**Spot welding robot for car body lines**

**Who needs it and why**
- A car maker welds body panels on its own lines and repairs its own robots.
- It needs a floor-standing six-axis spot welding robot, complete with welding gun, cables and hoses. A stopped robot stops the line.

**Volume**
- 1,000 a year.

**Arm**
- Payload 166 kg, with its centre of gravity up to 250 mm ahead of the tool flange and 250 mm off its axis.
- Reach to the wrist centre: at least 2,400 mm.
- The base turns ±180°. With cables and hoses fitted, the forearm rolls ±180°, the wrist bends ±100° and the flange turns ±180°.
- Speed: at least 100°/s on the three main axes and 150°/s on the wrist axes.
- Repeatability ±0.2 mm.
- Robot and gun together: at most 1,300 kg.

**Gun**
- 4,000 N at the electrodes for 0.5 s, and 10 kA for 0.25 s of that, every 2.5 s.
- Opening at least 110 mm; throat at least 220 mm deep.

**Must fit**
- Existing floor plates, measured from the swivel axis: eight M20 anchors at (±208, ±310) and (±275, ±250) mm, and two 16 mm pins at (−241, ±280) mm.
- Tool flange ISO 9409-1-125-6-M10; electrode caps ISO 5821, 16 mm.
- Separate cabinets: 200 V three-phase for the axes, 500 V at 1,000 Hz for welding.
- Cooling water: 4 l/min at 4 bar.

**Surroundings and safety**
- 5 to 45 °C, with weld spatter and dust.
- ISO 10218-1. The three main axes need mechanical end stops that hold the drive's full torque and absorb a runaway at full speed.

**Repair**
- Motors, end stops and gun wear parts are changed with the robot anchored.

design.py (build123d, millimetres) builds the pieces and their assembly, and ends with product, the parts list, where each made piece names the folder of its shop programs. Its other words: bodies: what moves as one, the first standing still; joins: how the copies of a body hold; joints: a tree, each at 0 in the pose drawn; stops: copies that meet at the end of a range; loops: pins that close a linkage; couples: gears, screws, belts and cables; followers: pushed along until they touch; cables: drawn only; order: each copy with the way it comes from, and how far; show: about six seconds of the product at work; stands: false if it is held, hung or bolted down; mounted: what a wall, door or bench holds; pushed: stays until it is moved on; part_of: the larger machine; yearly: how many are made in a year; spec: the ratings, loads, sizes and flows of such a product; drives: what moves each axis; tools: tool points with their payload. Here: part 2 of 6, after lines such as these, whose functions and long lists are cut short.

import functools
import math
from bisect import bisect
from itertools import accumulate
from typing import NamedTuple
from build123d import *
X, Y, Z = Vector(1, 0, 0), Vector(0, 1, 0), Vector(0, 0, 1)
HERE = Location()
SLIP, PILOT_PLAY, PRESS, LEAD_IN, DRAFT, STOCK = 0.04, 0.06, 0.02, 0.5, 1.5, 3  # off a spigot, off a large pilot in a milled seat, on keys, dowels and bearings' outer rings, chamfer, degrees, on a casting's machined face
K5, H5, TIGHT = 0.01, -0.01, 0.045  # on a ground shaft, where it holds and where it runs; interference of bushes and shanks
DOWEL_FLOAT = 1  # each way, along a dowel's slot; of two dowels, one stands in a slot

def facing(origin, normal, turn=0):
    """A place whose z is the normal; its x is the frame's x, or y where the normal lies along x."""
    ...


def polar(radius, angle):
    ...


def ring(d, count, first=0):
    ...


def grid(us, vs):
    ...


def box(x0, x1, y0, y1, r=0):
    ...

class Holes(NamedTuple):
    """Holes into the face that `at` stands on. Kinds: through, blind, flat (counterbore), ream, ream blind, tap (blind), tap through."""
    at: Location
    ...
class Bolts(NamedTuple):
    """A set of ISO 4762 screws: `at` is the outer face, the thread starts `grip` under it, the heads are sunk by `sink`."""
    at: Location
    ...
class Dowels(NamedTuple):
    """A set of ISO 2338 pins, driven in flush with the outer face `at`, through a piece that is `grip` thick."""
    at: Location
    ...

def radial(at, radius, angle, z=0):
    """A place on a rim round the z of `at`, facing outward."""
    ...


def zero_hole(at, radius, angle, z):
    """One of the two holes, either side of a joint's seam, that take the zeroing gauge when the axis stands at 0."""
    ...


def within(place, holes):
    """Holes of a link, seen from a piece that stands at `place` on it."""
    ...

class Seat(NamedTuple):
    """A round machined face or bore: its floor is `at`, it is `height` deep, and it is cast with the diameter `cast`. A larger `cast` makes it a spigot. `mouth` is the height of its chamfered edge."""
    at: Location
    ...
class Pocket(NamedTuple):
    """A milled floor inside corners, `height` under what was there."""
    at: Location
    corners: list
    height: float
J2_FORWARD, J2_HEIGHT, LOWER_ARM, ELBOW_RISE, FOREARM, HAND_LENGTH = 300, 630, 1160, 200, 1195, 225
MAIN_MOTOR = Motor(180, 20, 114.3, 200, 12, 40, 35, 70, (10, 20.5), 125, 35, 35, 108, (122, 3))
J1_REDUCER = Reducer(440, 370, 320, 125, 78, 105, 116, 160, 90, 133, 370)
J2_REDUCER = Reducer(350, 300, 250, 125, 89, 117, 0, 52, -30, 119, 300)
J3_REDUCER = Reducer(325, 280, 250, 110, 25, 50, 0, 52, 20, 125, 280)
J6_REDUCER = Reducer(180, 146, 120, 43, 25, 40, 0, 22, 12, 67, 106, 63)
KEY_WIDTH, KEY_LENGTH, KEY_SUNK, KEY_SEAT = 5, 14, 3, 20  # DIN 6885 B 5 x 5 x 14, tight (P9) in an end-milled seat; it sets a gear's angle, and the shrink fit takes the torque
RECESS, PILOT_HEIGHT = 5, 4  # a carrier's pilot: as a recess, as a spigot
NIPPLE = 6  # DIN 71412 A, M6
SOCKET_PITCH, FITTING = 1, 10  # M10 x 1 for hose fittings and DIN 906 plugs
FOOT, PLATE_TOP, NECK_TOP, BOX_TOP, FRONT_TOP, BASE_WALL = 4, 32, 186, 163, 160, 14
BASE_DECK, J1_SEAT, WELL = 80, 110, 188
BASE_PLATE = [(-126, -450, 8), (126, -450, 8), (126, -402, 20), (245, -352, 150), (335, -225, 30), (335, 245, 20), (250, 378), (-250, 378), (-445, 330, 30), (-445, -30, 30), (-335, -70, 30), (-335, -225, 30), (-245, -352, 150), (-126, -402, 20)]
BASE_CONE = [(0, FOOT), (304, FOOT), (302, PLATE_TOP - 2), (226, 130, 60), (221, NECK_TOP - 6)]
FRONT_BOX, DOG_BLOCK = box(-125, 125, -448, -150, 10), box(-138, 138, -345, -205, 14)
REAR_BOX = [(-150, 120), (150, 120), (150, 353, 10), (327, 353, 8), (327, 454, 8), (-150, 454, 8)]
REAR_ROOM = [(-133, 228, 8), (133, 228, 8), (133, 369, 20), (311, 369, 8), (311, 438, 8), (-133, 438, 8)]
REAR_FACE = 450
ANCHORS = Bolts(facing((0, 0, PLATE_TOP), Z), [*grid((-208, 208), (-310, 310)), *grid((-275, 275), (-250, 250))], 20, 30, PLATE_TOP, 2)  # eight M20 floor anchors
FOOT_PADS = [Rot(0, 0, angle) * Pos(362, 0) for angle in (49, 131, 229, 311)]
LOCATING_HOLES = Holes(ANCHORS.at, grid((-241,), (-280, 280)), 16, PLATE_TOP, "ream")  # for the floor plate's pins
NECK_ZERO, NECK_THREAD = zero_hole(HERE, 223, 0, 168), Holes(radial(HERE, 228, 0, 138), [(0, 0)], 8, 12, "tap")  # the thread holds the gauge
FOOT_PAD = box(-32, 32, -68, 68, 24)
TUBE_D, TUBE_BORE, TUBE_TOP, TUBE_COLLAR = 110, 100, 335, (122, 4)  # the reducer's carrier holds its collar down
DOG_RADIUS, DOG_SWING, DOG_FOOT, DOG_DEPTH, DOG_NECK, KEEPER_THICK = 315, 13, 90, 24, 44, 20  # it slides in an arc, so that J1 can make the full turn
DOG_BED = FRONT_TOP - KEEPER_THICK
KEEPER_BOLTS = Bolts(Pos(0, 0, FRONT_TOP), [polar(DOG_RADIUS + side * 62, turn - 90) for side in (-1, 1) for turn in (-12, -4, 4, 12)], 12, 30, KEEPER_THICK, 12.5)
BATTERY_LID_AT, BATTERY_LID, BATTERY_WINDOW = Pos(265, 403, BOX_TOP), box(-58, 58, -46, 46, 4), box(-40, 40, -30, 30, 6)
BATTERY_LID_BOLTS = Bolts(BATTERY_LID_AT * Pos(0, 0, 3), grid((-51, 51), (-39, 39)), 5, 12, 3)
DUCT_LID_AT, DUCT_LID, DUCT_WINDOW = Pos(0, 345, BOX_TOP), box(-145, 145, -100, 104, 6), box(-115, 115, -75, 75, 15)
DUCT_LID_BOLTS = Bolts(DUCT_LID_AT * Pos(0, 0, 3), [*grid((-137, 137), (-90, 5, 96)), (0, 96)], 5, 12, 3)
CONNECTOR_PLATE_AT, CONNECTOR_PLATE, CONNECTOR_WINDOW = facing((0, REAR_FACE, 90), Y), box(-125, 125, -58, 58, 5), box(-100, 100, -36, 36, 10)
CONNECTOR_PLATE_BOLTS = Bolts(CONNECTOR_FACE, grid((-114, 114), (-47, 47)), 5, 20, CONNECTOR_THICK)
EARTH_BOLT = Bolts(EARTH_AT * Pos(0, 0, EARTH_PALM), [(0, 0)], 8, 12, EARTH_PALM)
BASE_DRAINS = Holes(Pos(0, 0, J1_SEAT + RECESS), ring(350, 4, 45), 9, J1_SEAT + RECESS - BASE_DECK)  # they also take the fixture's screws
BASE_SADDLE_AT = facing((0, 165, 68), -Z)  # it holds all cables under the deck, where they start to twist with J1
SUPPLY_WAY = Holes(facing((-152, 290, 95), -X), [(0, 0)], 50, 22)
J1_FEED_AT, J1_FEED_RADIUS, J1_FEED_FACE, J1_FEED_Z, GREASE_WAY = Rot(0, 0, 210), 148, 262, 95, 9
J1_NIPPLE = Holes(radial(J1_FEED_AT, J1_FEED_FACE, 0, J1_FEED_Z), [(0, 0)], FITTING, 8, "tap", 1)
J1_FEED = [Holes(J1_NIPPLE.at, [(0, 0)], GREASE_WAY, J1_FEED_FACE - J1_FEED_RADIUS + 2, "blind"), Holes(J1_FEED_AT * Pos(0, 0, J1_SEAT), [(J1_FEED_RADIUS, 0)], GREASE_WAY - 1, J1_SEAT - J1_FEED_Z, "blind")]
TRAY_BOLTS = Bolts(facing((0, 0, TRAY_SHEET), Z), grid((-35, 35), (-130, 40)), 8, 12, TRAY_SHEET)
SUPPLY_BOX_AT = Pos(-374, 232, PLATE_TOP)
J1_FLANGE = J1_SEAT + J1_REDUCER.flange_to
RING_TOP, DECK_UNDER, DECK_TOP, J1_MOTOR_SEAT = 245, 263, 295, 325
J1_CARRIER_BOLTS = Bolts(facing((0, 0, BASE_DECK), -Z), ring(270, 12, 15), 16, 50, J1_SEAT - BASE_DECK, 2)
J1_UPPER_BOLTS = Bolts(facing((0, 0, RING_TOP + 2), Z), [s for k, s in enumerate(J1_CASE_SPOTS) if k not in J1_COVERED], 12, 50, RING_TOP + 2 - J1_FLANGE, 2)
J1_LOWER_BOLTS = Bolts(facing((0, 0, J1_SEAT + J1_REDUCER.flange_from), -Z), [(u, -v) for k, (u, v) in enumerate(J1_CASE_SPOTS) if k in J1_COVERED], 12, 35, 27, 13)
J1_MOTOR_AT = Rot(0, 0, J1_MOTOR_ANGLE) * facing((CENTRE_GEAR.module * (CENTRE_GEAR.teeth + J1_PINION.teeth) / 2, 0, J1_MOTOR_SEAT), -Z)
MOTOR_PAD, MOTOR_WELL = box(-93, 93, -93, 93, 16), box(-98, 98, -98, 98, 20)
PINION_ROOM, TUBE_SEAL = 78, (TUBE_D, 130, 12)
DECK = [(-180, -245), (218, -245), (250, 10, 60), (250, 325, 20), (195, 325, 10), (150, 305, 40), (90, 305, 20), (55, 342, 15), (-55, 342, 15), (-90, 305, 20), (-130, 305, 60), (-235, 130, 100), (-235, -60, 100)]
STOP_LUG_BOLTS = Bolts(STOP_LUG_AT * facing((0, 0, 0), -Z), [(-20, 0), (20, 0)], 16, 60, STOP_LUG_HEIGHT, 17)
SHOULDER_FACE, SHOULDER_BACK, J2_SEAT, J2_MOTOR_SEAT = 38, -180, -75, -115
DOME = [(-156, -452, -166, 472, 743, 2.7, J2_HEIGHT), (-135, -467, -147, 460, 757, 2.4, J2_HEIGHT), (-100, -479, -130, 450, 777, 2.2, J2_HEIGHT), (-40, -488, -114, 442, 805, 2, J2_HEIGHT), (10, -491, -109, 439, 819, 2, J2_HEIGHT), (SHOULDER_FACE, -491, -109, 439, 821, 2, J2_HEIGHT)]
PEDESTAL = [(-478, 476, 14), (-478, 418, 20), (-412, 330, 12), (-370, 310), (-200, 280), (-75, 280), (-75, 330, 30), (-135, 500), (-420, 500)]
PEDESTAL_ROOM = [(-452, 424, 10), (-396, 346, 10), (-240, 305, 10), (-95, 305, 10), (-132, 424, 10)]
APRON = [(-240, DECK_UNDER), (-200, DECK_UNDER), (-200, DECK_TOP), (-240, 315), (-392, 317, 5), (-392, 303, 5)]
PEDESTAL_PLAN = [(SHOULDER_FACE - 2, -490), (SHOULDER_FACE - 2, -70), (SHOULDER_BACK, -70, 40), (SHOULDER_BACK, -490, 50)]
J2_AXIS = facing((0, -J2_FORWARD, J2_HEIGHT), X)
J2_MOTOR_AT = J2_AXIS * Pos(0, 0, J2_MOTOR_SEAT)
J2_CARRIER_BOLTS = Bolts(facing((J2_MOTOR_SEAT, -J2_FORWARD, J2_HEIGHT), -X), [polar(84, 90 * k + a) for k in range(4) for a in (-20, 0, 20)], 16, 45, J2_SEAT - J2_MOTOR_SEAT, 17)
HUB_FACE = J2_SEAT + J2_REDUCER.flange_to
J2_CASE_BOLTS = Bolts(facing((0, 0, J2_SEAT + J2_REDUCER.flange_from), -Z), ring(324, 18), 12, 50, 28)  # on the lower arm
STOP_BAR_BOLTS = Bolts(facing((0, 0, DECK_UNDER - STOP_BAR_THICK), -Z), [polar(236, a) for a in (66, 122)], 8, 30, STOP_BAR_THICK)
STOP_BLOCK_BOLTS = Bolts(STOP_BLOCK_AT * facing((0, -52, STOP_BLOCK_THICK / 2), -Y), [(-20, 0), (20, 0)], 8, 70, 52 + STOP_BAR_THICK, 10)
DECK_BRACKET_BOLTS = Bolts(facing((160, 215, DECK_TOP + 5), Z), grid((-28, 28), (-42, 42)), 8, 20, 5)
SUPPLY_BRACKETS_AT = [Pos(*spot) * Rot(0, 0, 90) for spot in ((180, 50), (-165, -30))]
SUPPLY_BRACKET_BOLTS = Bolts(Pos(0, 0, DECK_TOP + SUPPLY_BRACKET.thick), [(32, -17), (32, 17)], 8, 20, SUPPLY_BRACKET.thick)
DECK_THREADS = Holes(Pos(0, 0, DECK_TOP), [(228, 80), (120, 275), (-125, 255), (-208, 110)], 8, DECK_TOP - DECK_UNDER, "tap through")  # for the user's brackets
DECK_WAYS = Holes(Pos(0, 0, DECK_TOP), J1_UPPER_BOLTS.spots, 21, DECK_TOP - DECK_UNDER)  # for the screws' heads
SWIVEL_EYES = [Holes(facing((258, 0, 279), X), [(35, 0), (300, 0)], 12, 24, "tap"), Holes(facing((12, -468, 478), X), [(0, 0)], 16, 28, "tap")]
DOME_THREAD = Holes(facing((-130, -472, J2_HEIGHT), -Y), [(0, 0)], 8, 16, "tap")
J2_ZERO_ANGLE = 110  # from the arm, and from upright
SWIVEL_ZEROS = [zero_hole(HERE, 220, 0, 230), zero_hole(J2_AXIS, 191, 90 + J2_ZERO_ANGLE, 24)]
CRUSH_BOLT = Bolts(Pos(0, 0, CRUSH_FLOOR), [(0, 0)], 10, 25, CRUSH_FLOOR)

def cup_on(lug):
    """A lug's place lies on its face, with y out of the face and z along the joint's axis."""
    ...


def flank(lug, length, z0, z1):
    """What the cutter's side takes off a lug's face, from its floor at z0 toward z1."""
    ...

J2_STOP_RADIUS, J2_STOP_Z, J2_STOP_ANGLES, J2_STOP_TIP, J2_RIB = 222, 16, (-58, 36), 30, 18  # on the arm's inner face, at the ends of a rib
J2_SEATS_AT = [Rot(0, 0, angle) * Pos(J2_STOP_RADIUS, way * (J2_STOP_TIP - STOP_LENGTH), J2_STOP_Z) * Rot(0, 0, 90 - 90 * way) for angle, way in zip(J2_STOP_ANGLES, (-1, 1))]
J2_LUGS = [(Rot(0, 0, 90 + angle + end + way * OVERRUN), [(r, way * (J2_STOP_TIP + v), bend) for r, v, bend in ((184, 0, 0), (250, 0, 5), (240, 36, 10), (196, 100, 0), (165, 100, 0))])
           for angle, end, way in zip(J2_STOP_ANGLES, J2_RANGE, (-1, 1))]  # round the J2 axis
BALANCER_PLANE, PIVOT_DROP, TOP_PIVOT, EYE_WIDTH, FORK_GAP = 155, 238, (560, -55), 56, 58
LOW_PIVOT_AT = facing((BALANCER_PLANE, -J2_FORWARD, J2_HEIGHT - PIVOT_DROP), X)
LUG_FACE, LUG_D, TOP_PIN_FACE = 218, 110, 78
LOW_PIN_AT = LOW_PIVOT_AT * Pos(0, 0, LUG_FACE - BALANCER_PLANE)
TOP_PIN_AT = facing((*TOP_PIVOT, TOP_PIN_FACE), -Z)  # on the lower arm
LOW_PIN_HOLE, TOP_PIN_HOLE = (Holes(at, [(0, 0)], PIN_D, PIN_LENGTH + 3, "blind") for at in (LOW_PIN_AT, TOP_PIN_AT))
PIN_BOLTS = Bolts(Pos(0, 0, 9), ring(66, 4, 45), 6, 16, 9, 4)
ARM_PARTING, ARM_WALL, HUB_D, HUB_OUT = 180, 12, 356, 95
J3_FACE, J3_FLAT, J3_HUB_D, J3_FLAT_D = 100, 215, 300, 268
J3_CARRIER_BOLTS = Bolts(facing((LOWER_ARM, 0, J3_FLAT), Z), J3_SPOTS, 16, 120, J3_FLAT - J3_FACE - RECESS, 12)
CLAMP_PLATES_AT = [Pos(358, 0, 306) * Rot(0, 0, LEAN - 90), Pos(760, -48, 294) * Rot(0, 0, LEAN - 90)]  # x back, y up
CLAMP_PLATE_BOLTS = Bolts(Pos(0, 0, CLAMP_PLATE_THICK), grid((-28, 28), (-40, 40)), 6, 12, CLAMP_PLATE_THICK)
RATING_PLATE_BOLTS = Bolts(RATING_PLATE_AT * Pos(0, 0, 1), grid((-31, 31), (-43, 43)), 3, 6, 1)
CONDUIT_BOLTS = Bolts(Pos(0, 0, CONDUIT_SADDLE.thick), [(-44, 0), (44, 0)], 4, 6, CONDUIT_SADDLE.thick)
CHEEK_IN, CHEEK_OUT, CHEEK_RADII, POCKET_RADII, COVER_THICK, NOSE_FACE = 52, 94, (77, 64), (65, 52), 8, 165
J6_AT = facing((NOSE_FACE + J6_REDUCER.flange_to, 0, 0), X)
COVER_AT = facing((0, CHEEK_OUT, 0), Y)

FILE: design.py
COVER_BOLTS = Bolts(COVER_AT * Pos(0, 0, COVER_THICK), [*(polar(71, a) for a in (90, 135, 180, 225, 270)), *grid((54,), (-62, 62)), *grid((108,), (-58, 58)), *grid((150,), (-42, 42))], 5, 12, COVER_THICK, 5.2)
GUARD_AT, GUARD_D, GUARD_THICK = COVER_AT * Pos(46, 0, COVER_THICK), 154, 18
GUARD = [(0, 0), (GUARD_D / 2, 0, -1), (GUARD_D / 2, GUARD_THICK, 8), (0, GUARD_THICK)]
GUIDE_AT = GUARD_AT * Pos(-22, 0, GUARD_THICK) * Rot(0, 0, -66)  # x up the post
GUIDE_BAR, POST, CROSSBAR, ROLLER_OUT = (25, 20), (-22, 92), 156, 140
POST_BOLTS = Bolts(GUIDE_AT * Pos(0, 0, GUIDE_BAR[1]), [(-8, 0), (22, 0)], 6, 40, GUIDE_BAR[1] + GUARD_THICK, 5)
CROSSBAR_AT = GUIDE_AT * facing((POST[1], 0, 0), X, 90)  # x outward, z up the post
CROSSBAR_BOLTS = Bolts(CROSSBAR_AT * Pos(0, 0, GUIDE_BAR[1]), grid((GUIDE_BAR[1] / 2,), (-6, 6)), 6, 30, GUIDE_BAR[1])
ROLLER_AT, ROLLER_D, ROLLER_LENGTH, ROLLER_PIN_D = CROSSBAR_AT * facing((ROLLER_OUT, 0, 0), -Z), 74, 172, 20
ROLLER_BOLTS = Bolts(CROSSBAR_AT * Pos(0, 0, GUIDE_BAR[1]), [(ROLLER_OUT, 0)], 10, 40, GUIDE_BAR[1])
ROLLER = [(ROLLER_PIN_D / 2 + 0.1, 0.5), (ROLLER_D / 2, 0.5, 4), (ROLLER_D / 2, ROLLER_LENGTH, 4), (15, ROLLER_LENGTH), (15, ROLLER_LENGTH - 62), (ROLLER_PIN_D / 2 + 0.1, ROLLER_LENGTH - 62)]
ROLLER_PIN = [(0, 0), (ROLLER_PIN_D / 2, 0, -1), (ROLLER_PIN_D / 2, ROLLER_LENGTH - 61.5), (14, ROLLER_LENGTH - 61.5), (14, ROLLER_LENGTH - 54, -1), (0, ROLLER_LENGTH - 54)]
TOOL_FLANGE_THICK, TOOL_PILOT = HAND_LENGTH - NOSE_FACE - J6_REDUCER.flange_to, 80  # ISO 9409-1-125-6-M10: pilot 80 H7 x 8, dowel 10 H7
TOOL_FLANGE = [(J6_REDUCER.pilot / 2, 0, -LEAD_IN), (80, 0, -LEAD_IN), (80, TOOL_FLANGE_THICK, -1), (TOOL_PILOT / 2, TOOL_FLANGE_THICK, -LEAD_IN), (TOOL_PILOT / 2, TOOL_FLANGE_THICK - 8), (J6_REDUCER.pilot / 2, TOOL_FLANGE_THICK - 8)]
CARRIER_SPOTS = ring(102, 12, 15)
J6_CARRIER_DOWELS = Dowels(J6_AT * Pos(0, 0, TOOL_FLANGE_THICK), CARRIER_SPOTS[1:2], 8, 30, TOOL_FLANGE_THICK)  # the carrier's pilot centres the flange, and the flange's dowel, in a radial slot of the carrier, sets its angle
J6_CARRIER_BOLTS = Bolts(J6_CARRIER_DOWELS.at, [s for s in CARRIER_SPOTS if s not in J6_CARRIER_DOWELS.spots], 8, 25, TOOL_FLANGE_THICK, 8.5)
TOOL_DOWEL, TOOL_DOWEL_SPOT = (10, 20), [polar(62.5, 90)]

# ---------------------------------------------------------------- gun, from the tool flange
SPOOL_AT, SPOOL_LENGTH, SPOOL_FLANGE = facing((0, 0, 0), X), 85, 18
SPOOL = [(24, -5), (TOOL_PILOT / 2 - SLIP / 2, -5, -LEAD_IN), (TOOL_PILOT / 2 - SLIP / 2, 0), (100, 0, 2), (100, 10, 2), (75, 10), (75, SPOOL_LENGTH - SPOOL_FLANGE), (100, SPOOL_LENGTH - SPOOL_FLANGE, 2), (100, SPOOL_LENGTH, 2), (48, SPOOL_LENGTH), (48, 14), (24, 14)]
SPOOL_BOLTS = Bolts(SPOOL_AT * Pos(0, 0, SPOOL_LENGTH), ring(125, 6), 10, 80, SPOOL_LENGTH, 18)
BACK_PLATE_AT, BACK_PLATE, BACK_PLATE_THICK = SPOOL_AT * Pos(0, 0, SPOOL_LENGTH), box(-97, 97, -86, 86, 8), 20
BACK_PLATE_BOLTS = Bolts(BACK_PLATE_AT * Pos(0, 0, BACK_PLATE_THICK), grid((-83, 83), (-28, 28)), 10, 35, BACK_PLATE_THICK)
BACK_PLATE_DOWELS = Dowels(BACK_PLATE_BOLTS.at, grid((-83, 83), (0,)), 10, 35, BACK_PLATE_THICK)  # they go into a hole and a slot in the spool
GUN_HALF, SIDE_THICK, SIDE_SINK, SIDE_FROM = 46, 20, 12.5, SPOOL_LENGTH + BACK_PLATE_THICK
SIDE_PLATE = [(SIDE_FROM, -86), (345, -100, 30), (395, -265, 8), (456, -265, 4), (456, 78, 4), (380, 86), (SIDE_FROM, 86)]  # x, z
SIDE_PLATES_AT = [facing((0, y, 0), -Y) for y in (GUN_HALF + SIDE_THICK, -GUN_HALF)]
SIDE_EDGE_BOLTS = [Bolts(facing((SPOOL_LENGTH, y, 0), -X), [(0, v) for v in (-64, 0, 64)], 8, 25, BACK_PLATE_THICK, 9) for y in (GUN_HALF + SIDE_THICK / 2, -GUN_HALF - SIDE_THICK / 2)]
SIDE_EDGE_DOWELS = [Dowels(b.at, grid((0,), (-32, 32)), 8, 35, BACK_PLATE_THICK) for b in SIDE_EDGE_BOLTS]
BOLT_LINE, SIDE_FACE = 433, GUN_HALF + SIDE_THICK
LOWER_EDGE = Vector(*SIDE_PLATE[1][:2]) - Vector(*SIDE_PLATE[0])
GUN_SADDLE_AT = Pos(SIDE_FROM, GUN_HALF + SIDE_THICK / 2, SIDE_PLATE[0][1]) * Rot(0, LOWER_EDGE.get_angle(X), 0) * facing((55, 0, 0), -Z)  # holds the conduit's end
GUN_SADDLE_BOLTS = CONDUIT_BOLTS._replace(length=10).on(GUN_SADDLE_AT)


def both_sides(spots, d, length):
    return [Bolts(facing((0, way * SIDE_FACE, 0), Y * way), [(u, -way * v) for u, v in spots], d, length, SIDE_THICK, SIDE_SINK) for way in (1, -1)]


HOUSING_BOLTS = both_sides([(BOLT_LINE, z) for z in (30, -22, -74, -126)], 10, 25)
TRANSFORMER_BOLTS = both_sides(grid((235, 365), (-62, 62)), 10, 20)
ARM_SPOTS = [(BOLT_LINE, z) for z in (-168, -206, -244)]
C_ARM_BOLTS = Bolts(facing((0, SIDE_FACE, 0), Y), [(u, -v) for u, v in ARM_SPOTS], 10, 130, 2 * SIDE_FACE, SIDE_SINK)
HOUSING_DOWELS, ARM_DOWELS = ([Dowels(b.at, [(BOLT_LINE, -way * z) for z in zs], 8, 35, SIDE_THICK) for b, way in zip(HOUSING_BOLTS, (1, -1))] for zs in ((4, -100), (-187, -225)))
ELECTRODE_X, UPPER_TIP, OPENING = 527, -441, 131
RAM = Pos(ELECTRODE_X, 0, 0)  # on the electrodes' line
HOUSING_FROM, HOUSING_TO, HOUSING_BORE, GUIDE_KEY = -150, 225, 64, (12, 8, 20)
HOUSING_PILOT, SLEEVE_SPIGOT, CASE_SPIGOT = 65, 20, 4  # both ends are faced, and the housing is reamed H7 right through, so that the ram's guide and the screw's bearings stand in line
HOUSING_SECTION = [(44, -30), (44, 30), (34, 43), (-20, 43), (-20, 40), (-26, 40), (-26, 43), (-66, 43), (-69, GUN_HALF), (-112, GUN_HALF), (-112, -GUN_HALF), (-69, -GUN_HALF), (-66, -43), (-26, -43), (-26, -40), (-20, -40), (-20, -43), (34, -43)]
HOUSING_HOLLOW = [(-48, -26), (-48, 26), (-74, 26), (-84, 16), (-104, 16), (-104, -16), (-84, -16), (-74, -26)]
SLEEVE_AT, RAM_D, SLEEVE_END, SLEEVE_BUSH = RAM * Pos(0, 0, HOUSING_FROM), 50, -105, (50, 55, 30)
SCRAPER, SLEEVE_D = (RAM_D, 58, 7), 64  # it keeps spatter out of the bushes
BUSH_FROM = SLEEVE_END + SCRAPER[2] + 1
SLEEVE = [(SCRAPER[1] / 2, SLEEVE_END, -LEAD_IN), (SLEEVE_D / 2, SLEEVE_END, -LEAD_IN), (SLEEVE_D / 2, -10), (43, -10, -1), (43, 0), ((HOUSING_PILOT - SLIP) / 2, 0), ((HOUSING_PILOT - SLIP) / 2, SLEEVE_SPIGOT, -1), (27.5, SLEEVE_SPIGOT, -LEAD_IN),
          (27.5, -10), (26, -10), (26, BUSH_FROM + SLEEVE_BUSH[2]), (27.5, BUSH_FROM + SLEEVE_BUSH[2]), (27.5, BUSH_FROM, -LEAD_IN), (SCRAPER[1] / 2, BUSH_FROM)]
SLEEVE_BOLTS = Bolts(SLEEVE_AT * facing((0, 0, -10), -Z), ring(76, 4, 45), 5, 20, 10)
HOUSING_PORTS = Bolts(RAM * facing((0, 43, 126), Y), [(-12, 0), (20, 0)], 5, 8, 0)  # they close the grease holes of the ball screw
RAM_TOP, RAM_END, RAM_STUB, NUT = 200, HOUSING_FROM + SLEEVE_END - 2, (24, 20), (36, 58, 35, 10)  # nut: body, flange, their lengths
RAM_GROUND = RAM_D - 0.1  # 0.02 of hard chrome a side leaves 0.055 of play in the pressed bushes
RAM_PROFILE = [(0, RAM_END - RAM_STUB[1]), (RAM_STUB[0] / 2 - SLIP / 2, RAM_END - RAM_STUB[1], -1), (RAM_STUB[0] / 2 - SLIP / 2, RAM_END), (RAM_GROUND / 2, RAM_END, -2), (RAM_GROUND / 2, RAM_TOP - 30), (31.5, RAM_TOP - 30), (31.5, RAM_TOP, -1),
               (NUT[0] / 2, RAM_TOP, -LEAD_IN), (NUT[0] / 2, RAM_TOP - 37), (0, RAM_TOP - 37)]
RAM_BORE = Holes(Pos(0, 0, RAM_TOP - 37), [(0, 0)], 22, 160, "flat")
NUT_BOLTS = Bolts(RAM * Pos(0, 0, RAM_TOP + NUT[3]), ring(47, 4, 45), 6, 20, NUT[3])
SCREW_D, SCREW_LEAD, SCREW_END = 20, 10, 10
BELT_CASE_AT, BELT_CASE, BELT_ROOM = RAM * Pos(0, 0, HOUSING_TO), box(-66, 54, -212, 50, 6), box(-38, 38, -190, 38, 16)
BELT_CASE_HEIGHT, BELT_FLOOR, BELT_CENTRES, PULLEY_TEETH, BELT_PITCH, BELT_WIDTH = 62, 28, 150, 30, 5, 15
BELT_CASE_BOLTS = Bolts(BELT_CASE_AT * Pos(0, 0, BELT_CASE_HEIGHT), [(-54, -35.5), (-54, 35.5)], 6, 60, BELT_CASE_HEIGHT, 14)
BELT_FLOOR_BOLTS = Bolts(BELT_CASE_AT * Pos(0, 0, BELT_FLOOR), [(28, -28), (28, 28)], 5, 30, BELT_FLOOR, 9)
BELT_LID_BOLTS = Bolts(BELT_CASE_AT * Pos(0, 0, BELT_CASE_HEIGHT + 3), grid((-56, 46), (-202, -80, 12)), 4, 10, 3)
GUN_MOTOR_AT = BELT_CASE_AT * Pos(0, -BELT_CENTRES, 0) * Rot(0, 0, 180)
BELT_TAKE_UP, MOTOR_HOLE = 1, 8.5  # the motor slides either way in its slot to tension the belt
# A cup on the ram's stub and a bush round its screw insulate the moving holder, as the six insulators do the C-arm
CUP_D, CUP_WALL, CUP_FLANGE = 30, 2, SLEEVE_D
HOLDER_AT, HOLDER, HOLDER_HEIGHT = RAM * facing((0, 0, RAM_END - CUP_WALL), -Z), [(-24, -26, 14), (24, -26, 14), (24, 72, 5), (-24, 72, 5)], 52
HOLDER_BOSS = (40, 74)
CUP = [(0, RAM_STUB[1] - CUP_WALL + 0.5), (RAM_STUB[0] / 2, RAM_STUB[1] - CUP_WALL + 0.5), (RAM_STUB[0] / 2, -CUP_WALL), (CUP_FLANGE / 2, -CUP_WALL), (CUP_FLANGE / 2, 0), (CUP_D / 2 - SLIP / 2, 0),
       (CUP_D / 2 - SLIP / 2, RAM_STUB[1] + 0.5, -LEAD_IN), (0, RAM_STUB[1] + 0.5)]
HOLDER_SCREW_WAY = Holes(HOLDER_AT * facing((24, 0, 9), X), [(0, 0)], 12, 15)
HOLDER_WASHER = (8.4, 16, 1.6)
HOLDER_BOLT = Bolts(HOLDER_SCREW_WAY.at * Pos(0, 0, CUP_WALL + HOLDER_WASHER[2]), [(0, 0)], 8, 30, 24 + CUP_WALL + HOLDER_WASHER[2] - RAM_STUB[0] / 2)
SCREW_BUSH = [(4.2, -11.5), (HOLDER_SCREW_WAY.d / 2 - SLIP, -11.5, -LEAD_IN), (HOLDER_SCREW_WAY.d / 2 - SLIP, 0), (9, 0), (9, CUP_WALL), (4.2, CUP_WALL)]
SHANK_D, SHANK_SEAT, WATER_BORE, CAP_LENGTH, CAP_TAPER = 16, 16, 7, 23, (12, 10)
SHANK_LENGTH = HOLDER_AT.position.Z - HOLDER_BOSS[1] - UPPER_TIP - CAP_LENGTH
CAP_DRAW, CAP_GRIP = 2, 0.03  # the cap stands clear of the shoulder, and is wedged on the taper
SHANK = [(WATER_BORE / 2, -SHANK_SEAT), (7 + TIGHT / 2, -SHANK_SEAT, -LEAD_IN), (7 + TIGHT / 2, 0), (11, 0), (11, 8), (SHANK_D / 2, 11), (SHANK_D / 2, SHANK_LENGTH - CAP_DRAW),
         *(((CAP_TAPER[0] + CAP_GRIP - z / 10) / 2, SHANK_LENGTH + z) for z in (-CAP_DRAW, CAP_TAPER[1])), (WATER_BORE / 2, SHANK_LENGTH + CAP_TAPER[1])]
UPPER_SHANK_AT = HOLDER_AT * Pos(0, 0, HOLDER_BOSS[1])
LOWER_SHANK_AT = RAM * Pos(0, 0, UPPER_TIP - OPENING - CAP_LENGTH - SHANK_LENGTH)
DIP_D, HOLDER_FEED, HOLDER_RETURN = 5, 28, 43.5  # a dip tube leads the water into each cap, and it comes back round the tube
HOLDER_PORTS = [Holes(HOLDER_AT * facing((0, 72, HOLDER_FEED), Y), [(0, 0)], FITTING, 8, "tap", 1), Holes(HOLDER_AT * facing((0, 48, HOLDER_HEIGHT), Z), [(0, 0)], FITTING, 7.5, "tap", 1)]
HOLDER_PLUG = Holes(HOLDER_AT * facing((0, 72, HOLDER_RETURN), Y), [(0, 0)], 6, 10, "tap")  # its set screw goes in with sealant
ELBOW_TUBE_D, ELBOW_TUBE_BEND, ELBOW_TUBE_RISE, ELBOW_TUBE_RUN = 28, 42, 46, 140
THROAT_Z = LOWER_SHANK_AT.position.Z - ELBOW_TUBE_RISE
C_ARM_HALF, C_ARM_NOSE, NOSE_HALF, BUS_FACE = 18, 458, 22, 16
C_ARM = [(406, -152, 6), (454, -152, 6), (454, -322, 30), (272, -382, 24), (272, THROAT_Z + 28, 18), (C_ARM_NOSE, THROAT_Z + 25, 4), (C_ARM_NOSE, THROAT_Z - 34, 4), (400, THROAT_Z - 34, 4), (392, THROAT_Z - 25, 6), (350, THROAT_Z - 25),
         (216, THROAT_Z - 42, 48), (216, -409), (206, -393, 2), (216, -384), (216, -335, 30), (262, -305, 20), (318, -302, 8), (318, -268, 6), (406, -268, 3)]  # x, z
C_ARM_RIB = [(438, -272, 3), (451, -272, 3), (451, -320, 28), (312, -366, 3), (314, -353, 3), (438, -311, 16)]
NOSE_PADS = {1: [(345, THROAT_Z + 24, 4), (456, THROAT_Z + 23, 3), (456, THROAT_Z - 32, 3), (402, THROAT_Z - 32, 3), (393, THROAT_Z - 23, 6), (360, THROAT_Z - 23, 8)], -1: box(402, 456, THROAT_Z - 32, THROAT_Z + 23, 3)}
BUS_PAD = Pocket(facing((0, BUS_FACE, 0), Y), box(250, 396, 258, 324, 11), C_ARM_HALF - BUS_FACE)  # milled, and left bare
SLIT, SLIT_SAW, SLIT_AT = 2, 80, (420, THROAT_Z - 48)  # two screws draw the socket shut on the fixed holder
C_ARM_CLAMP = Bolts(facing((0, NOSE_HALF, THROAT_Z - 22), Y), [(414, 0), (442, 0)], 8, 40, NOSE_HALF + SLIT / 2)
WATER_WAY_D, SOCKET_FLOOR, CHAMBER, FEED_RISE, SOCKET_RING = 8, ELECTRODE_X - ELBOW_TUBE_RUN, (18, 15), 5, (20, 2)  # O-ring under the tube's end
WATER_WAYS, GROOVE_FLOOR = [[(254, -374), (254, THROAT_Z + FEED_RISE), (SOCKET_FLOOR - 27, THROAT_Z + FEED_RISE)], [(234, -354), (234, THROAT_Z - 7), (SOCKET_FLOOR - 10, THROAT_Z - 7)]], -2
WAY_COVER, WAY_COVER_THICK = [(224, -344, 9), (224, THROAT_Z - 17, 9), (SOCKET_FLOOR, THROAT_Z - 17, 9), (SOCKET_FLOOR, THROAT_Z + 15, 9), (264, THROAT_Z + 15), (264, -344, 9)], 2
FEED_SLANT, FEED_Y = 32, 8
FEED_LINE = Pos(WATER_WAYS[0][0][0], FEED_Y, WATER_WAYS[0][0][1]) * Rot(0, -FEED_SLANT, 0)
C_ARM_PORTS = [Holes(facing((x, side * C_ARM_HALF, z), Y * side), [(0, 0)], FITTING, 10, "tap", 1) for (x, _, z), side in (((FEED_LINE * Pos(52, 0)).position, 1), ((280, 0, WATER_WAYS[1][0][1]), -1))]
C_ARM_PLUGS = [Holes(at, [(0, 0)], FITTING, 9, "tap", 1) for at in (FEED_LINE * facing((-51, 0, 0), -X), facing((216, -4, WATER_WAYS[1][0][1]), -X))]
INSULATOR_D = 16
INSULATOR = [(5.25, -17.5), (INSULATOR_D / 2 - SLIP / 2, -17.5, -LEAD_IN), (INSULATOR_D / 2 - SLIP / 2, 0), (17, 0), (17, 3), (INSULATOR_D / 2 - SLIP / 2, 3), (INSULATOR_D / 2 - SLIP / 2, 13, -LEAD_IN), (5.25, 13)]  # it locates the C-arm in the arm block
ARM_BLOCK, ARM_BLOCK_THICK = box(404, 456, -265, -152, 3), GUN_HALF - C_ARM_HALF - 3
BUS_BAR, BUS_BAR_THICK = [(262, -118, 4), (302, -118, 4), (302, -270, 8), (388, -270, 4), (388, -320, 4), (262, -320, 10), (262, -200, 20), (254, -180, 20), (254, -140, 20)], 10
BUS_BAR_AT = facing((0, BUS_FACE + BUS_BAR_THICK, 0), -Y)
BUS_TOP_BOLTS = Bolts(facing((0, BUS_FACE + BUS_BAR_THICK, 0), Y), [(282, 132), (282, 152)], 8, 25, BUS_BAR_THICK)
BUS_FOOT_BOLTS = Bolts(BUS_TOP_BOLTS.at, grid((340, 372), (282, 307)), 8, 25, BUS_BAR_THICK)
TRANSFORMER, TERMINAL_BOX = box(215, 405, -110, 110, 8), box(235, 400, 110, 215, 4)  # x, z
SHUNT_X, SHUNT_Y, SHUNT_TOP = 324, -39, -130  # the shunt starts under its lug, and lies in one plane beside the C-arm
SHOE_LENGTH, SHOE_WIDTH, SHOE_THICK, SHOE_BOSS = 66, 32, 10, 8  # the shunt's two ends
TRANSFORMER_LUGS = [box(262, 302, -165, -110), box(SHUNT_X - SHOE_WIDTH / 2, SHUNT_X + SHOE_WIDTH / 2, SHUNT_TOP, -110)]
TERMINAL_BOLTS = Bolts(facing((0, GUN_HALF - 5, 0), Y), grid((268, 345), (-200, -160)), 5, 8, 0)
TRANSFORMER_PORTS = Holes(facing((TRANSFORMER[0][0], 0, 0), -X), [(25, 20), (25, -30)], FITTING, 8, "tap", 1)
LEAVES_WIDTH, LEAVES_THICK, SHUNT_SLEEVE = 32, 16, 0.5  # a stack of copper leaves, bonded into a boss on each shoe; it bends the flat way
SHOE, LEAVES = (box(-long / 2, long / 2, -wide / 2, wide / 2, r) for long, wide, r in ((SHOE_LENGTH, SHOE_WIDTH, 4), (LEAVES_WIDTH, LEAVES_THICK, 0)))
SHOES_AT = [facing((SHUNT_X, SHUNT_Y, SHUNT_TOP), -Z, 90), HOLDER_AT * facing((-24, -SHUNT_Y, 36), -X)]
SHOE_BOLTS = Bolts(Pos(0, 0, SHOE_THICK), [(-24, 0), (24, 0)], 8, 20, SHOE_THICK)
LOCK_NUT, PULLEY_HUB, PULLEY_FACE, PULLEY_FLANGE = (15, 25, 5), (33, 8), 17, (51, 1.5)  # KM 2; HTD 5M
PULLEY_FOOT = BELT_FLOOR + LOCK_NUT[2]
SCREW_KEY = HOUSING_TO + PULLEY_FOOT + 16
PULLEY_WAYS = [Holes(BELT_CASE_AT * facing((0, y, PULLEY_FOOT + PULLEY_HUB[1] / 2), Y * way), [(0, 0)], FITTING, wall, "tap through", 1)
               for y, way, wall in ((BELT_CASE[2][1], 1, BELT_CASE[2][1] - BELT_ROOM[2][1]), (BELT_CASE[0][1], -1, BELT_ROOM[0][1] - BELT_CASE[0][1]))]  # plugged; a key reaches the pulleys' set screws through them


# ================================================================ sketches and features
def corner_path(corners, closed=True):
    """Lines and arcs (start, end, middle or None) through corners (x, y, r): r > 0 rounds the corner, r < 0 chamfers it."""
    points, turns = [Vector(*c[:2]) for c in corners], []
    for k, (c, p) in enumerate(zip(corners, points)):
        r = c[2] if len(c) > 2 and (closed or 0 < k < len(corners) - 1) else 0
        a, b = ((points[j % len(points)] - p).normalized() if r else X for j in (k - 1, k + 1))
        half = math.radians(a.get_angle(b)) / 2
        leg = r / math.tan(half) if r > 0 else -r
        turns.append((p + a * leg, p + b * leg, p + (a + b).normalized() * (r / math.sin(half) - r) if r > 0 else None))
    steps = [step for turn, after in zip(turns, turns[1:] + turns[:1]) for step in (turn, (turn[1], after[0], None))]
    return [s for s in (steps if closed else steps[:-1]) if (s[1] - s[0]).length > 1e-6]


def outline(corners):
    area = sum(a[0] * b[1] - a[1] * b[0] for a, b in zip(corners, corners[1:] + corners[:1]))
    return Face(Wire([Edge.make_line(a, b) if mid is None else Edge.make_three_point_arc(a, mid, b) for a, b, mid in corner_path(corners if area > 0 else corners[::-1])]))


def disc(d):
    return Face(Wire.make_circle(d / 2))


def prism(shape, z0, z1, at=HERE, mode=Mode.ADD, draft=0):
    """Extrudes a sketch, corners or a diameter from z0 to z1; with draft it narrows on the way."""
    way = 1 if z1 > z0 else -1
    face = disc(shape) if isinstance(shape, (int, float)) else outline([(c[0], way * c[1], *c[2:]) for c in shape]) if isinstance(shape, list) else shape
    return extrude(at * Pos(0, 0, z0) * Rot(90 - 90 * way, 0, 0) * face, amount=abs(z1 - z0), taper=draft, mode=mode)


def spin(profile, at=HERE, mode=Mode.ADD):
    """Revolves corners (radius, z) about the place's z."""
    return revolve(at * Plane.XZ.location * outline(profile), axis=Axis(at.position, Plane(at).z_dir), mode=mode)


def hole_profile(h):
    if h.kind == "tap":
        core, drilled = (h.d - h.pitch) / 2, h.depth + 3 * h.pitch
        return [(0, 0), (h.d / 2, 0), (h.d / 2, -h.depth), (core, -h.depth), (core, -drilled), (0, -drilled - 0.6 * core)]
    return [(0, STOCK * (h.kind == "flat")), (h.d / 2, STOCK * (h.kind == "flat")), (h.d / 2, -h.depth), (0, -h.depth - 0.3 * h.d * h.kind.endswith("blind"))]


def drill(holes):
    for h in holes:
        cutter = Solid.revolve(Plane.XZ * outline(hole_profile(h)), 360, Axis.Z)
        add([place * cutter for place in h.places], mode=Mode.SUBTRACT, clean=False)


def machine(seats):
    for seat in seats:
        if isinstance(seat, Pocket):
            prism(seat.corners, 0, seat.height, seat.at, Mode.SUBTRACT)
            continue
        inner, outer = (seat.d / 2, seat.cast / 2 + 1) if seat.cast > seat.d else (max(seat.cast / 2 - 1, 0), seat.d / 2)
        spin(box(inner, outer, 0, seat.height), seat.at, Mode.SUBTRACT)
        if seat.mouth:
            way = -1 if seat.cast > seat.d else 1
            spin([(seat.d / 2 - way, seat.mouth - 2), (seat.d / 2 + way, seat.mouth), (seat.d / 2 - way, seat.mouth)], seat.at, Mode.SUBTRACT)


def holed(shape, thick, holes, at=HERE, slots=()):
    """A flat plate with the holes of its link, and its dowels' slots."""
    with BuildPart() as plate:
        prism(shape, 0, thick)
        machine(slots)
        drill(within(at, holes))
    return plate.part


def turned(profile, holes=(), at=HERE):
    with BuildPart() as piece:
        spin(profile)
        drill(within(at, holes))
    return piece.part

def bent(strip, holes, at=HERE):
    """A strip off the press brake, with the holes of its link."""
    points = [Vector(*p) for p in strip.path]
    normals = [Z.cross(b - a).normalized() for a, b in zip(points, points[1:])]
    sides = {1: [], -1: []}
    for p, before, after in zip(points, normals[:1] + normals, normals + normals[-1:]):
        for side, corners in sides.items():
            corner, turn = p + (before + after) * (side * strip.thick / 2 / (1 + before.dot(after))), before.cross(after).Z * side
            corners.append((corner.X, corner.Y, 0 if abs(turn) < 1e-6 else strip.thick * (1 if turn > 0 else 2)))
    with BuildPart() as piece:
        with BuildSketch(Plane.XZ):
            add(outline(sides[1] + sides[-1][::-1]))
        extrude(amount=strip.width / 2, both=True)
        drill(within(at, holes))
    return piece.part


def slot(length, width):
    return box(-length / 2, length / 2, -width / 2, width / 2, width / 2)


def dowel_slot(holes, centre):
    """The set's last hole, drawn out toward the spot that centres the piece: its dowel sets the angle alone."""
    u, v = holes.spots[-1]
    turn = math.degrees(math.atan2(v - centre[1], u - centre[0]))
    return Pocket(holes.at * Pos(u, v, -holes.depth) * Rot(0, 0, turn), slot(holes.d + 2 * DOWEL_FLOAT, holes.d), holes.depth)


def hole_and_slot(pair):
    """For two dowels: the first hole stays round, the second is a slot that points at it."""
    return pair._replace(spots=pair.spots[:1]), dowel_slot(pair, pair.spots[0])


def arc_slot(radius, first, last, width):
    """A slot round the origin, between two angles."""
    at, end = lambda r, a: Vector(*polar(r, a)), lambda a, way: Vector(*polar(radius, a)) + Vector(*polar(width / 2, a + 90 * way))
    inner, outer, middle = radius - width / 2, radius + width / 2, (first + last) / 2
    return Face(Wire([Edge.make_three_point_arc(*points) for points in ((at(outer, first), at(outer, middle), at(outer, last)), (at(outer, last), end(last, 1), at(inner, last)),
                                                                         (at(inner, last), at(inner, middle), at(inner, first)), (at(inner, first), end(first, -1), at(outer, first)))]))


def section(x, y0, y1, z0, z1, n, mid, slope):
    """The outline across x: y0 to y1 wide at height mid, z0 to z1 high, as full as n above and below, leaning in from mid by slope."""
    y, half, edges = (y0 + y1) / 2, (y1 - y0) / 2, []
    for high, power in zip((z1 - mid, z0 - mid), n):
        lean = min(slope * abs(high), 0.6 * half)
        turns = [k * math.pi / 400 for k in range(401)]
        rise = [abs(math.sin(t)) ** (2 / power) if 0 < k < 400 else 0 for k, t in enumerate(turns)]
        fine = [Vector(x, y + (half - lean * r) * math.copysign(abs(math.cos(t)) ** (2 / power), math.cos(t)), mid + high * r) for t, r in zip(turns, rise)]
        run = [0, *accumulate((b - a).length for a, b in zip(fine, fine[1:]))]
        spots = [(bisect(run, s := run[-1] * k / 12) - 1, s) for k in range(1, 12)]
        points = [fine[0], *(fine[i] + (fine[i + 1] - fine[i]) * ((s - run[i]) / (run[i + 1] - run[i])) for i, s in spots), fine[-1]]
        ways = [Vector(0, -lean, way * high).normalized() * (run[-1] / 12) for way in (1, -1)]
        edges.append(Edge.make_spline(points, ways, parameters=list(range(13)), scale=False))
    return Wire(edges)


def even(rows, count):
    """Rows at even steps, on curves that pass through the given ones and never overshoot them."""
    flat = [(*r[:5], *(r[5] if isinstance(r[5], tuple) else (r[5], r[5])), r[6]) for r in rows]
    steps = [math.hypot(b[0] - a[0], max(abs(v - u) for u, v in zip(a[1:5], b[1:5]))) for a, b in zip(flat, flat[1:])]
    rates = [[(v - u) / h for u, v in zip(a, b)] for a, b, h in zip(flat, flat[1:], steps)]
    slopes = [rates[0], *([2 * p * q / (p + q) if p * q > 0 else 0 for p, q in zip(a, b)] for a, b in zip(rates, rates[1:])), rates[-1]]
    out = []
    for i in range(count):
        s, k = i * sum(steps) / (count - 1), 0
        while k < len(steps) - 1 and s > steps[k]:
            s, k = s - steps[k], k + 1
        t, h = s / steps[k], steps[k]
        r = [(1 + 2 * t) * (1 - t) ** 2 * a + t * (1 - t) ** 2 * h * p + t * t * (3 - 2 * t) * b + t * t * (t - 1) * h * q for a, b, p, q in zip(flat[k], flat[k + 1], slopes[k], slopes[k + 1])]
        out.append((*r[:5], (r[5], r[6]), r[7]))
    return out


def flowing(rows, count, wall=0):
    """A smooth solid along x through rows (x, y0, y1, z0, z1, n, mid); with a wall, the room inside it."""
    rows = [(r[0], r[1] + wall, r[2] - wall, r[3] + wall, r[4] - wall, *r[5:]) for r in rows]
    return Solid.make_loft([section(*r, math.tan(math.radians(DRAFT))) for r in even(rows, count)])


def tooth_flank(module, teeth, backlash):
    """(radius, half the tooth's angle) from root to tip of a 20 degree involute."""
    pitch, involute = module * teeth / 2, lambda a: math.tan(a) - a
    base, root, tip = pitch * math.cos(math.radians(20)), pitch - 1.25 * module, pitch + module
    half = lambda r: (math.pi * module / 2 - backlash) / (2 * pitch) + involute(math.radians(20)) - involute(math.acos(min(base / r, 1)))
    foot = max(base, root + 0.3 * module)
    return [(root, half(foot) + 0.2 * module / root), *((r, half(r)) for r in (foot, (foot + tip) / 2, tip))]


BACKLASH = 0.025  # of a module, on each gear: under 0.7 minute of arc at the tool flange


def spur_outline(gear):
    flank, edges = tooth_flank(gear.module, gear.teeth, BACKLASH * gear.module), []
    for k in range(gear.teeth):
        at = lambda i, side, k=k: Vector(*polar(flank[i][0], 360 * k / gear.teeth + side * math.degrees(flank[i][1])))
        edges += [Edge.make_line(at(0, -1), at(1, -1)), Edge.make_three_point_arc(at(1, -1), at(2, -1), at(3, -1)), Edge.make_line(at(3, -1), at(3, 1)),
                  Edge.make_three_point_arc(at(3, 1), at(2, 1), at(1, 1)), Edge.make_line(at(1, 1), at(0, 1)), Edge.make_line(at(0, 1), at(0, -1, k + 1))]
    return Face(Wire(edges))


def cut_keyway(key, z0, z1):
    prism(box(0, key[1], -key[0] / 2, key[0] / 2), z0, z1, mode=Mode.SUBTRACT)


def key_seat(d, z):
    """Where a key lies on a shaft along z: its underside, on the side toward x."""
    return facing((d / 2 - KEY_SUNK, 0, z), X, 90)


# ================================================================ castings
BASE_SEATS = {"under": [Seat(pad * facing((0, 0, 0), -Z), 172, STOCK + 0.5) for pad in FOOT_PADS],
              "top": [Seat(Pos(0, 0, NECK_TOP), 448, STOCK + 0.5, 378), Seat(Pos(0, 0, J1_SEAT), J1_REDUCER.carrier, RECESS + 0.5, TUBE_D - 8), Seat(Pos(0, 0, BASE_DECK - 1), TUBE_D, J1_SEAT - BASE_DECK + 1, TUBE_D - 8),
                      Seat(Pos(0, 0, J1_SEAT - TUBE_COLLAR[1]), TUBE_COLLAR[0] + 2, TUBE_COLLAR[1], TUBE_D)]}
LOCATING_HOLE, LOCATING_SLOT = hole_and_slot(LOCATING_HOLES)
BASE_HOLES = [*ANCHORS.clear(), *J1_CARRIER_BOLTS.clear(), *KEEPER_BOLTS.tapped(), *BATTERY_LID_BOLTS.tapped(), *DUCT_LID_BOLTS.tapped(), *CONNECTOR_PLATE_BOLTS.tapped(),
              *EARTH_BOLT.tapped(), *TRAY_BOLTS.on(SUPPLY_BOX_AT).tapped(), SUPPLY_WAY, BASE_DRAINS, LOCATING_HOLE, NECK_ZERO, NECK_THREAD, J1_NIPPLE, *J1_FEED, *CONDUIT_BOLTS._replace(length=10).on(BASE_SADDLE_AT).tapped()]


@functools.cache
def base_outside():
    with BuildPart() as base:
        prism(BASE_PLATE, FOOT, PLATE_TOP, draft=3)
        spin([*BASE_CONE, (220.5, NECK_TOP + STOCK), (0, NECK_TOP + STOCK)])
        fillet(base.edges(Select.NEW), 8)
        for block, top in ((FRONT_BOX, DOG_BED), (REAR_BOX, BOX_TOP), (DOG_BLOCK, DOG_BED)):
            prism(block, FOOT, top, draft=1.1)
        prism(box(220, J1_FEED_FACE + 1.5, -14, 14, 5), FOOT, J1_SEAT, J1_FEED_AT, draft=1.1)  # the grease nipple's boss
        spin([(0, J1_SEAT + RECESS), (WELL, J1_SEAT + RECESS, 4), (WELL + 3, NECK_TOP + 8), (0, NECK_TOP + 8)], mode=Mode.SUBTRACT)  # the reducer's well
        for pad in FOOT_PADS:
            prism(FOOT_PAD, FOOT, -STOCK, pad, draft=5)
    return base.part


@functools.cache
def base_room():
    with BuildPart() as room:
        prism(REAR_ROOM, FOOT, BOX_TOP - BASE_WALL)
        prism(box(-133, 133, 150, 240), FOOT, BOX_TOP - BASE_WALL)
        prism(box(-108, 108, -428, -396, 12), FOOT, DOG_BED - BASE_WALL)
        prism(box(-108, 108, -428, -170, 12), FOOT, DOG_BED - DOG_DEPTH - BASE_WALL)
        prism(2 * (WELL + BASE_WALL + 2), FOOT, NECK_TOP, mode=Mode.SUBTRACT)
        spin([(0, FOOT), (280, FOOT), (280, PLATE_TOP - 4, 10), (WELL + 17, 128, 4), (WELL + 17, BASE_DECK, 20), (0, BASE_DECK)])
        prism(box(WELL - 8, J1_FEED_FACE, -10, 10), BASE_DECK + 4, J1_SEAT + 20, J1_FEED_AT, Mode.SUBTRACT)  # a rib round the grease way
        prism(box(-56, 56, -13, 13, 5), BASE_SADDLE_AT.position.Z - BASE_DECK, 0, BASE_SADDLE_AT, Mode.SUBTRACT)  # the saddle's pad
        prism(TUBE_D - 8, BASE_DECK, J1_SEAT + RECESS)
        prism(BATTERY_WINDOW, -BASE_WALL - 2, 0, BATTERY_LID_AT)
        prism(DUCT_WINDOW, -BASE_WALL - 2, 0, DUCT_LID_AT)
        prism(CONNECTOR_WINDOW, -20, 1, CONNECTOR_PLATE_AT)
        prism(box(-135, 135, REAR_FACE, REAR_FACE + 10), FOOT, BOX_TOP)
    return room.part


def make_base():
    with BuildPart() as base:
        add(base_outside())
        add(base_room(), mode=Mode.SUBTRACT)
        machine([*BASE_SEATS["under"], *BASE_SEATS["top"], LOCATING_SLOT])
        prism(arc_slot(DOG_RADIUS, -90 - DOG_SWING, -90 + DOG_SWING, DOG_FOOT), DOG_BED - DOG_DEPTH, DOG_BED, mode=Mode.SUBTRACT)
        drill(BASE_HOLES)
    return base.part


SWIVEL_SEATS = {"top": [Seat(J1_MOTOR_AT * facing((0, 0, 0), -Z), 256, STOCK + 0.5, PINION_ROOM), Seat(J1_MOTOR_AT * facing((0, 0, 4), -Z), MAIN_MOTOR.pilot, 4, PINION_ROOM)],
                "under": [Seat(facing((0, 0, J1_FLANGE), -Z), 448, STOCK + 0.5, 362), Seat(facing((0, 0, J1_SEAT + J1_REDUCER.length + 2), -Z), J1_REDUCER.body, 22, 362), Seat(facing((0, 0, 273 + TUBE_SEAL[2]), -Z), TUBE_SEAL[1], TUBE_SEAL[2] + 0.5, 118)],
                "arm side": [Seat(J2_AXIS * Pos(0, 0, J2_SEAT), J2_REDUCER.carrier, RECESS + 0.5, 106)],
                "motor side": [Pocket(J2_MOTOR_AT * facing((0, 0, 0), -Z), MOTOR_PAD, STOCK + 0.5), Seat(J2_MOTOR_AT * facing((0, 0, 4), -Z), MAIN_MOTOR.pilot, 4, 106)]}
SWIVEL_DRAIN = Holes(Pos(0, 0, DECK_TOP), [(110, -60)], FITTING, DECK_TOP - 273, "tap through", 1)  # lets the old grease out
J2_DRAIN = Holes(radial(J2_AXIS, 172, 34, J2_SEAT - 15), [(0, 0)], FITTING, 10, "tap", 1)  # J2 is greased from the arm's hub, and the old grease leaves here, on the motor's side
J2_DRAIN_WAY = Holes(J2_DRAIN.at, [(0, 0)], GREASE_WAY, 121)
SWIVEL_HOLES = [*J1_UPPER_BOLTS.clear(), DECK_WAYS, *J1_LOWER_BOLTS.tapped(), *J2_CARRIER_BOLTS.clear(),
                *MAIN_MOTOR.bolts.on(J1_MOTOR_AT).tapped(), *MAIN_MOTOR.bolts.on(J2_MOTOR_AT).tapped(), *STOP_BAR_BOLTS.tapped(), *STOP_BLOCK_BOLTS.tapped(), *STOP_LUG_BOLTS.tapped(DECK_TOP - DECK_UNDER), *DECK_BRACKET_BOLTS.tapped(),
                LOW_PIN_HOLE, *PIN_BOLTS.on(LOW_PIN_AT).tapped(), *SWIVEL_EYES, SWIVEL_DRAIN, J2_DRAIN, J2_DRAIN_WAY, *(h for at in SUPPLY_BRACKETS_AT for h in SUPPLY_BRACKET_BOLTS.on(at).tapped()), DECK_THREADS, DOME_THREAD, *SWIVEL_ZEROS]
SIDEWAYS = Plane.YZ.location  # sketches in y and z, extruded along x


@functools.cache
def swivel_outside():
    pivot_y, pivot_z = LOW_PIVOT_AT.position.Y, LOW_PIVOT_AT.position.Z
    with BuildPart() as frame:
        prism(PEDESTAL, SHOULDER_BACK, SHOULDER_FACE, SIDEWAYS)
        prism(PEDESTAL_PLAN, DECK_UNDER, J2_HEIGHT, mode=Mode.INTERSECT, draft=DRAFT)
        prism(DECK, DECK_UNDER, DECK_TOP, draft=DRAFT)
        spin([(0, J1_FLANGE - STOCK), (220, J1_FLANGE - STOCK), (220, RING_TOP + 2, 3), (190, RING_TOP + 2), (190, DECK_UNDER), (0, DECK_UNDER)])
        prism(104, J1_MOTOR_SEAT - DECK_UNDER, J1_MOTOR_SEAT - RING_TOP, J1_MOTOR_AT)
        prism(MOTOR_PAD, J1_MOTOR_SEAT - DECK_TOP + 2, -STOCK, J1_MOTOR_AT, draft=DRAFT)
        fillet(frame.edges(Select.NEW), 6)
        for spot in SWIVEL_EYES[0].spots:
            prism(30, -30, 0, SWIVEL_EYES[0].at * Pos(*spot))
        prism(APRON, SHOULDER_BACK + 2, LUG_FACE - 2, SIDEWAYS)
        add(flowing(DOME, 12))
        fillet(frame.edges(Select.NEW), 4)
        prism(54, -60, 0, SWIVEL_EYES[1].at)
        fillet(frame.edges(Select.NEW), 4)
        prism(26, -24, 0, J2_DRAIN.at)
        for turn, lug in J2_LUGS:
            prism(lug, -12, SHOULDER_FACE - 3, J2_AXIS * turn)
        # the balancer's fork
        prism(LUG_D, SHOULDER_FACE - 10 - BALANCER_PLANE, -FORK_GAP / 2, LOW_PIVOT_AT)
        prism([(pivot_y - 46, 310), (pivot_y + 70, 290), (pivot_y + 46, pivot_z), (pivot_y - 46, pivot_z)], SHOULDER_FACE - 10, BALANCER_PLANE - FORK_GAP / 2, SIDEWAYS)
        prism(LUG_D, FORK_GAP / 2, LUG_FACE - BALANCER_PLANE, LOW_PIVOT_AT)
        prism([(pivot_y - 36, 306), (pivot_y + 80, 285), (pivot_y + 215, 285), (pivot_y + 34, pivot_z + 40), (pivot_y - 50, pivot_z)], BALANCER_PLANE + FORK_GAP / 2, LUG_FACE - 4, SIDEWAYS)
    return frame.part


@functools.cache
def swivel_room():
    with BuildPart() as room:
        spin([(0, J1_FLANGE - 10), (181, J1_FLANGE - 10), (181, 239), (141, 239), (141, 273), (59, 273), (59, DECK_TOP + 2), (0, DECK_TOP + 2)])
        prism(PINION_ROOM, -STOCK - 2, J1_MOTOR_SEAT - 238, J1_MOTOR_AT)
        spin([(0, SHOULDER_FACE + 2), (180, SHOULDER_FACE + 2), (180, -4, 4), (155, -4), (155, J2_SEAT + RECESS, 5), (53, J2_SEAT + RECESS), (53, J2_MOTOR_SEAT - STOCK), (0, J2_MOTOR_SEAT - STOCK)], J2_AXIS)
        prism(MOTOR_WELL, SHOULDER_BACK - 2, J2_MOTOR_SEAT - STOCK, J2_AXIS)
        prism(PEDESTAL_ROOM, SHOULDER_BACK + 22, SHOULDER_FACE - 22, SIDEWAYS)
        prism([(-452, 420), (-132, 420), (-152, 484, 12), (-410, 484, 12), (-452, 462, 12)], SHOULDER_BACK + 22, J2_SEAT - 20, SIDEWAYS)  # under the motor's well
        prism([(-452, 420), (-132, 420), (-150, 474, 12), (-190, 474, 12), (-250, 450, 60), (-350, 450, 60), (-410, 474, 12), (-452, 462, 12)], J2_SEAT - 22, -26, SIDEWAYS)  # under the reducer
        prism(box(-130, 128, -62, 50, 20), -136, J2_MOTOR_SEAT - STOCK, J2_AXIS)  # beside the motor
        prism(LUG_D - 34, SHOULDER_FACE - 24 - BALANCER_PLANE, -FORK_GAP / 2 - 34, LOW_PIVOT_AT)  # inside the fork
        prism([(-330, 330, 8), (-252, 316, 8), (-272, 392), (-330, 392)], SHOULDER_FACE - 24, BALANCER_PLANE - FORK_GAP / 2 - 34, SIDEWAYS)
        prism(box(-340, -200, 335, 410, 25), SHOULDER_BACK - 2, SHOULDER_BACK + 26, SIDEWAYS)
        prism([(-52, 392, 8), (0, 392, 8), (18, 350, 8), (-26, 350, 8)], 380, 480, Plane.XZ.location)  # window in the front
        prism(56, 0, 30, SWIVEL_EYES[1].at)
    return room.part


def make_swivel_frame():
    with BuildPart() as frame:
        add(swivel_outside())
        add(swivel_room(), mode=Mode.SUBTRACT)
        machine(seat for seats in SWIVEL_SEATS.values() for seat in seats)
        drill(SWIVEL_HOLES)
    return frame.part


ARM_SEATS = {"inside": [Seat(facing((0, 0, HUB_FACE), -Z), HUB_D + 6, STOCK + 0.5, 292), Seat(facing((0, 0, J2_SEAT + J2_REDUCER.length + 1), -Z), J2_REDUCER.body, 9, 292),
                        Seat(facing((LOWER_ARM, 0, J3_FACE + RECESS), -Z), J3_REDUCER.carrier, RECESS + 0.5, 110)],
             "outside": [Seat(Pos(LOWER_ARM, 0, J3_FLAT), J3_FLAT_D, 30, 0)], "stops": [flank(lug, 76, HUB_FACE - J2_STOP_Z, -25) for lug in J2_SEATS_AT]}
ARM_NIPPLES = [Holes(Pos(LOWER_ARM, 0, J3_FLAT), [(0, 0)], NIPPLE, 8, "tap"), Holes(Pos(0, 0, HUB_OUT), [polar(132, 222)], NIPPLE, 8, "tap")]
ARM_DRAIN = Holes(Pos(0, 0, HUB_OUT), [polar(128, 140)], FITTING, 11, "tap", 1)
GREASE_WAYS = [*(Holes(h.at, h.spots, 5, depth) for h, depth in zip(ARM_NIPPLES, (50, 45))), Holes(ARM_DRAIN.at, ARM_DRAIN.spots, 8, 45), Holes(facing((LOWER_ARM, 0, J3_FACE + 12), -Z), [(0, 0)], 8, 56, "blind")]
ARM_DRAINS = [Holes(facing((at.position.X, at.position.Y, z), way), [(0, 0)], 9, 100) for at in CLAMP_PLATES_AT for z, way in ((at.position.Z, Z), (HUB_FACE, -Z))]  # they also take the fixture's screws
ARM_HOLES = [*J3_CARRIER_BOLTS.clear(), *J2_CASE_BOLTS.tapped(), TOP_PIN_HOLE, *PIN_BOLTS.on(TOP_PIN_AT).tapped(),
             *(h for place in CLAMP_PLATES_AT for h in CLAMP_PLATE_BOLTS.on(place).tapped()), *ARM_NIPPLES, ARM_DRAIN, *GREASE_WAYS, *ARM_DRAINS,
             *(h for lug in J2_SEATS_AT for h in CRUSH_BOLT.on(cup_on(lug)).tapped()), *RATING_PLATE_BOLTS.tapped(),
             zero_hole(HERE, HUB_D / 2 - 0.5, J2_ZERO_ANGLE, 58), zero_hole(Pos(LOWER_ARM, 0), J3_HUB_D / 2 - 1.5, 90, 114)]
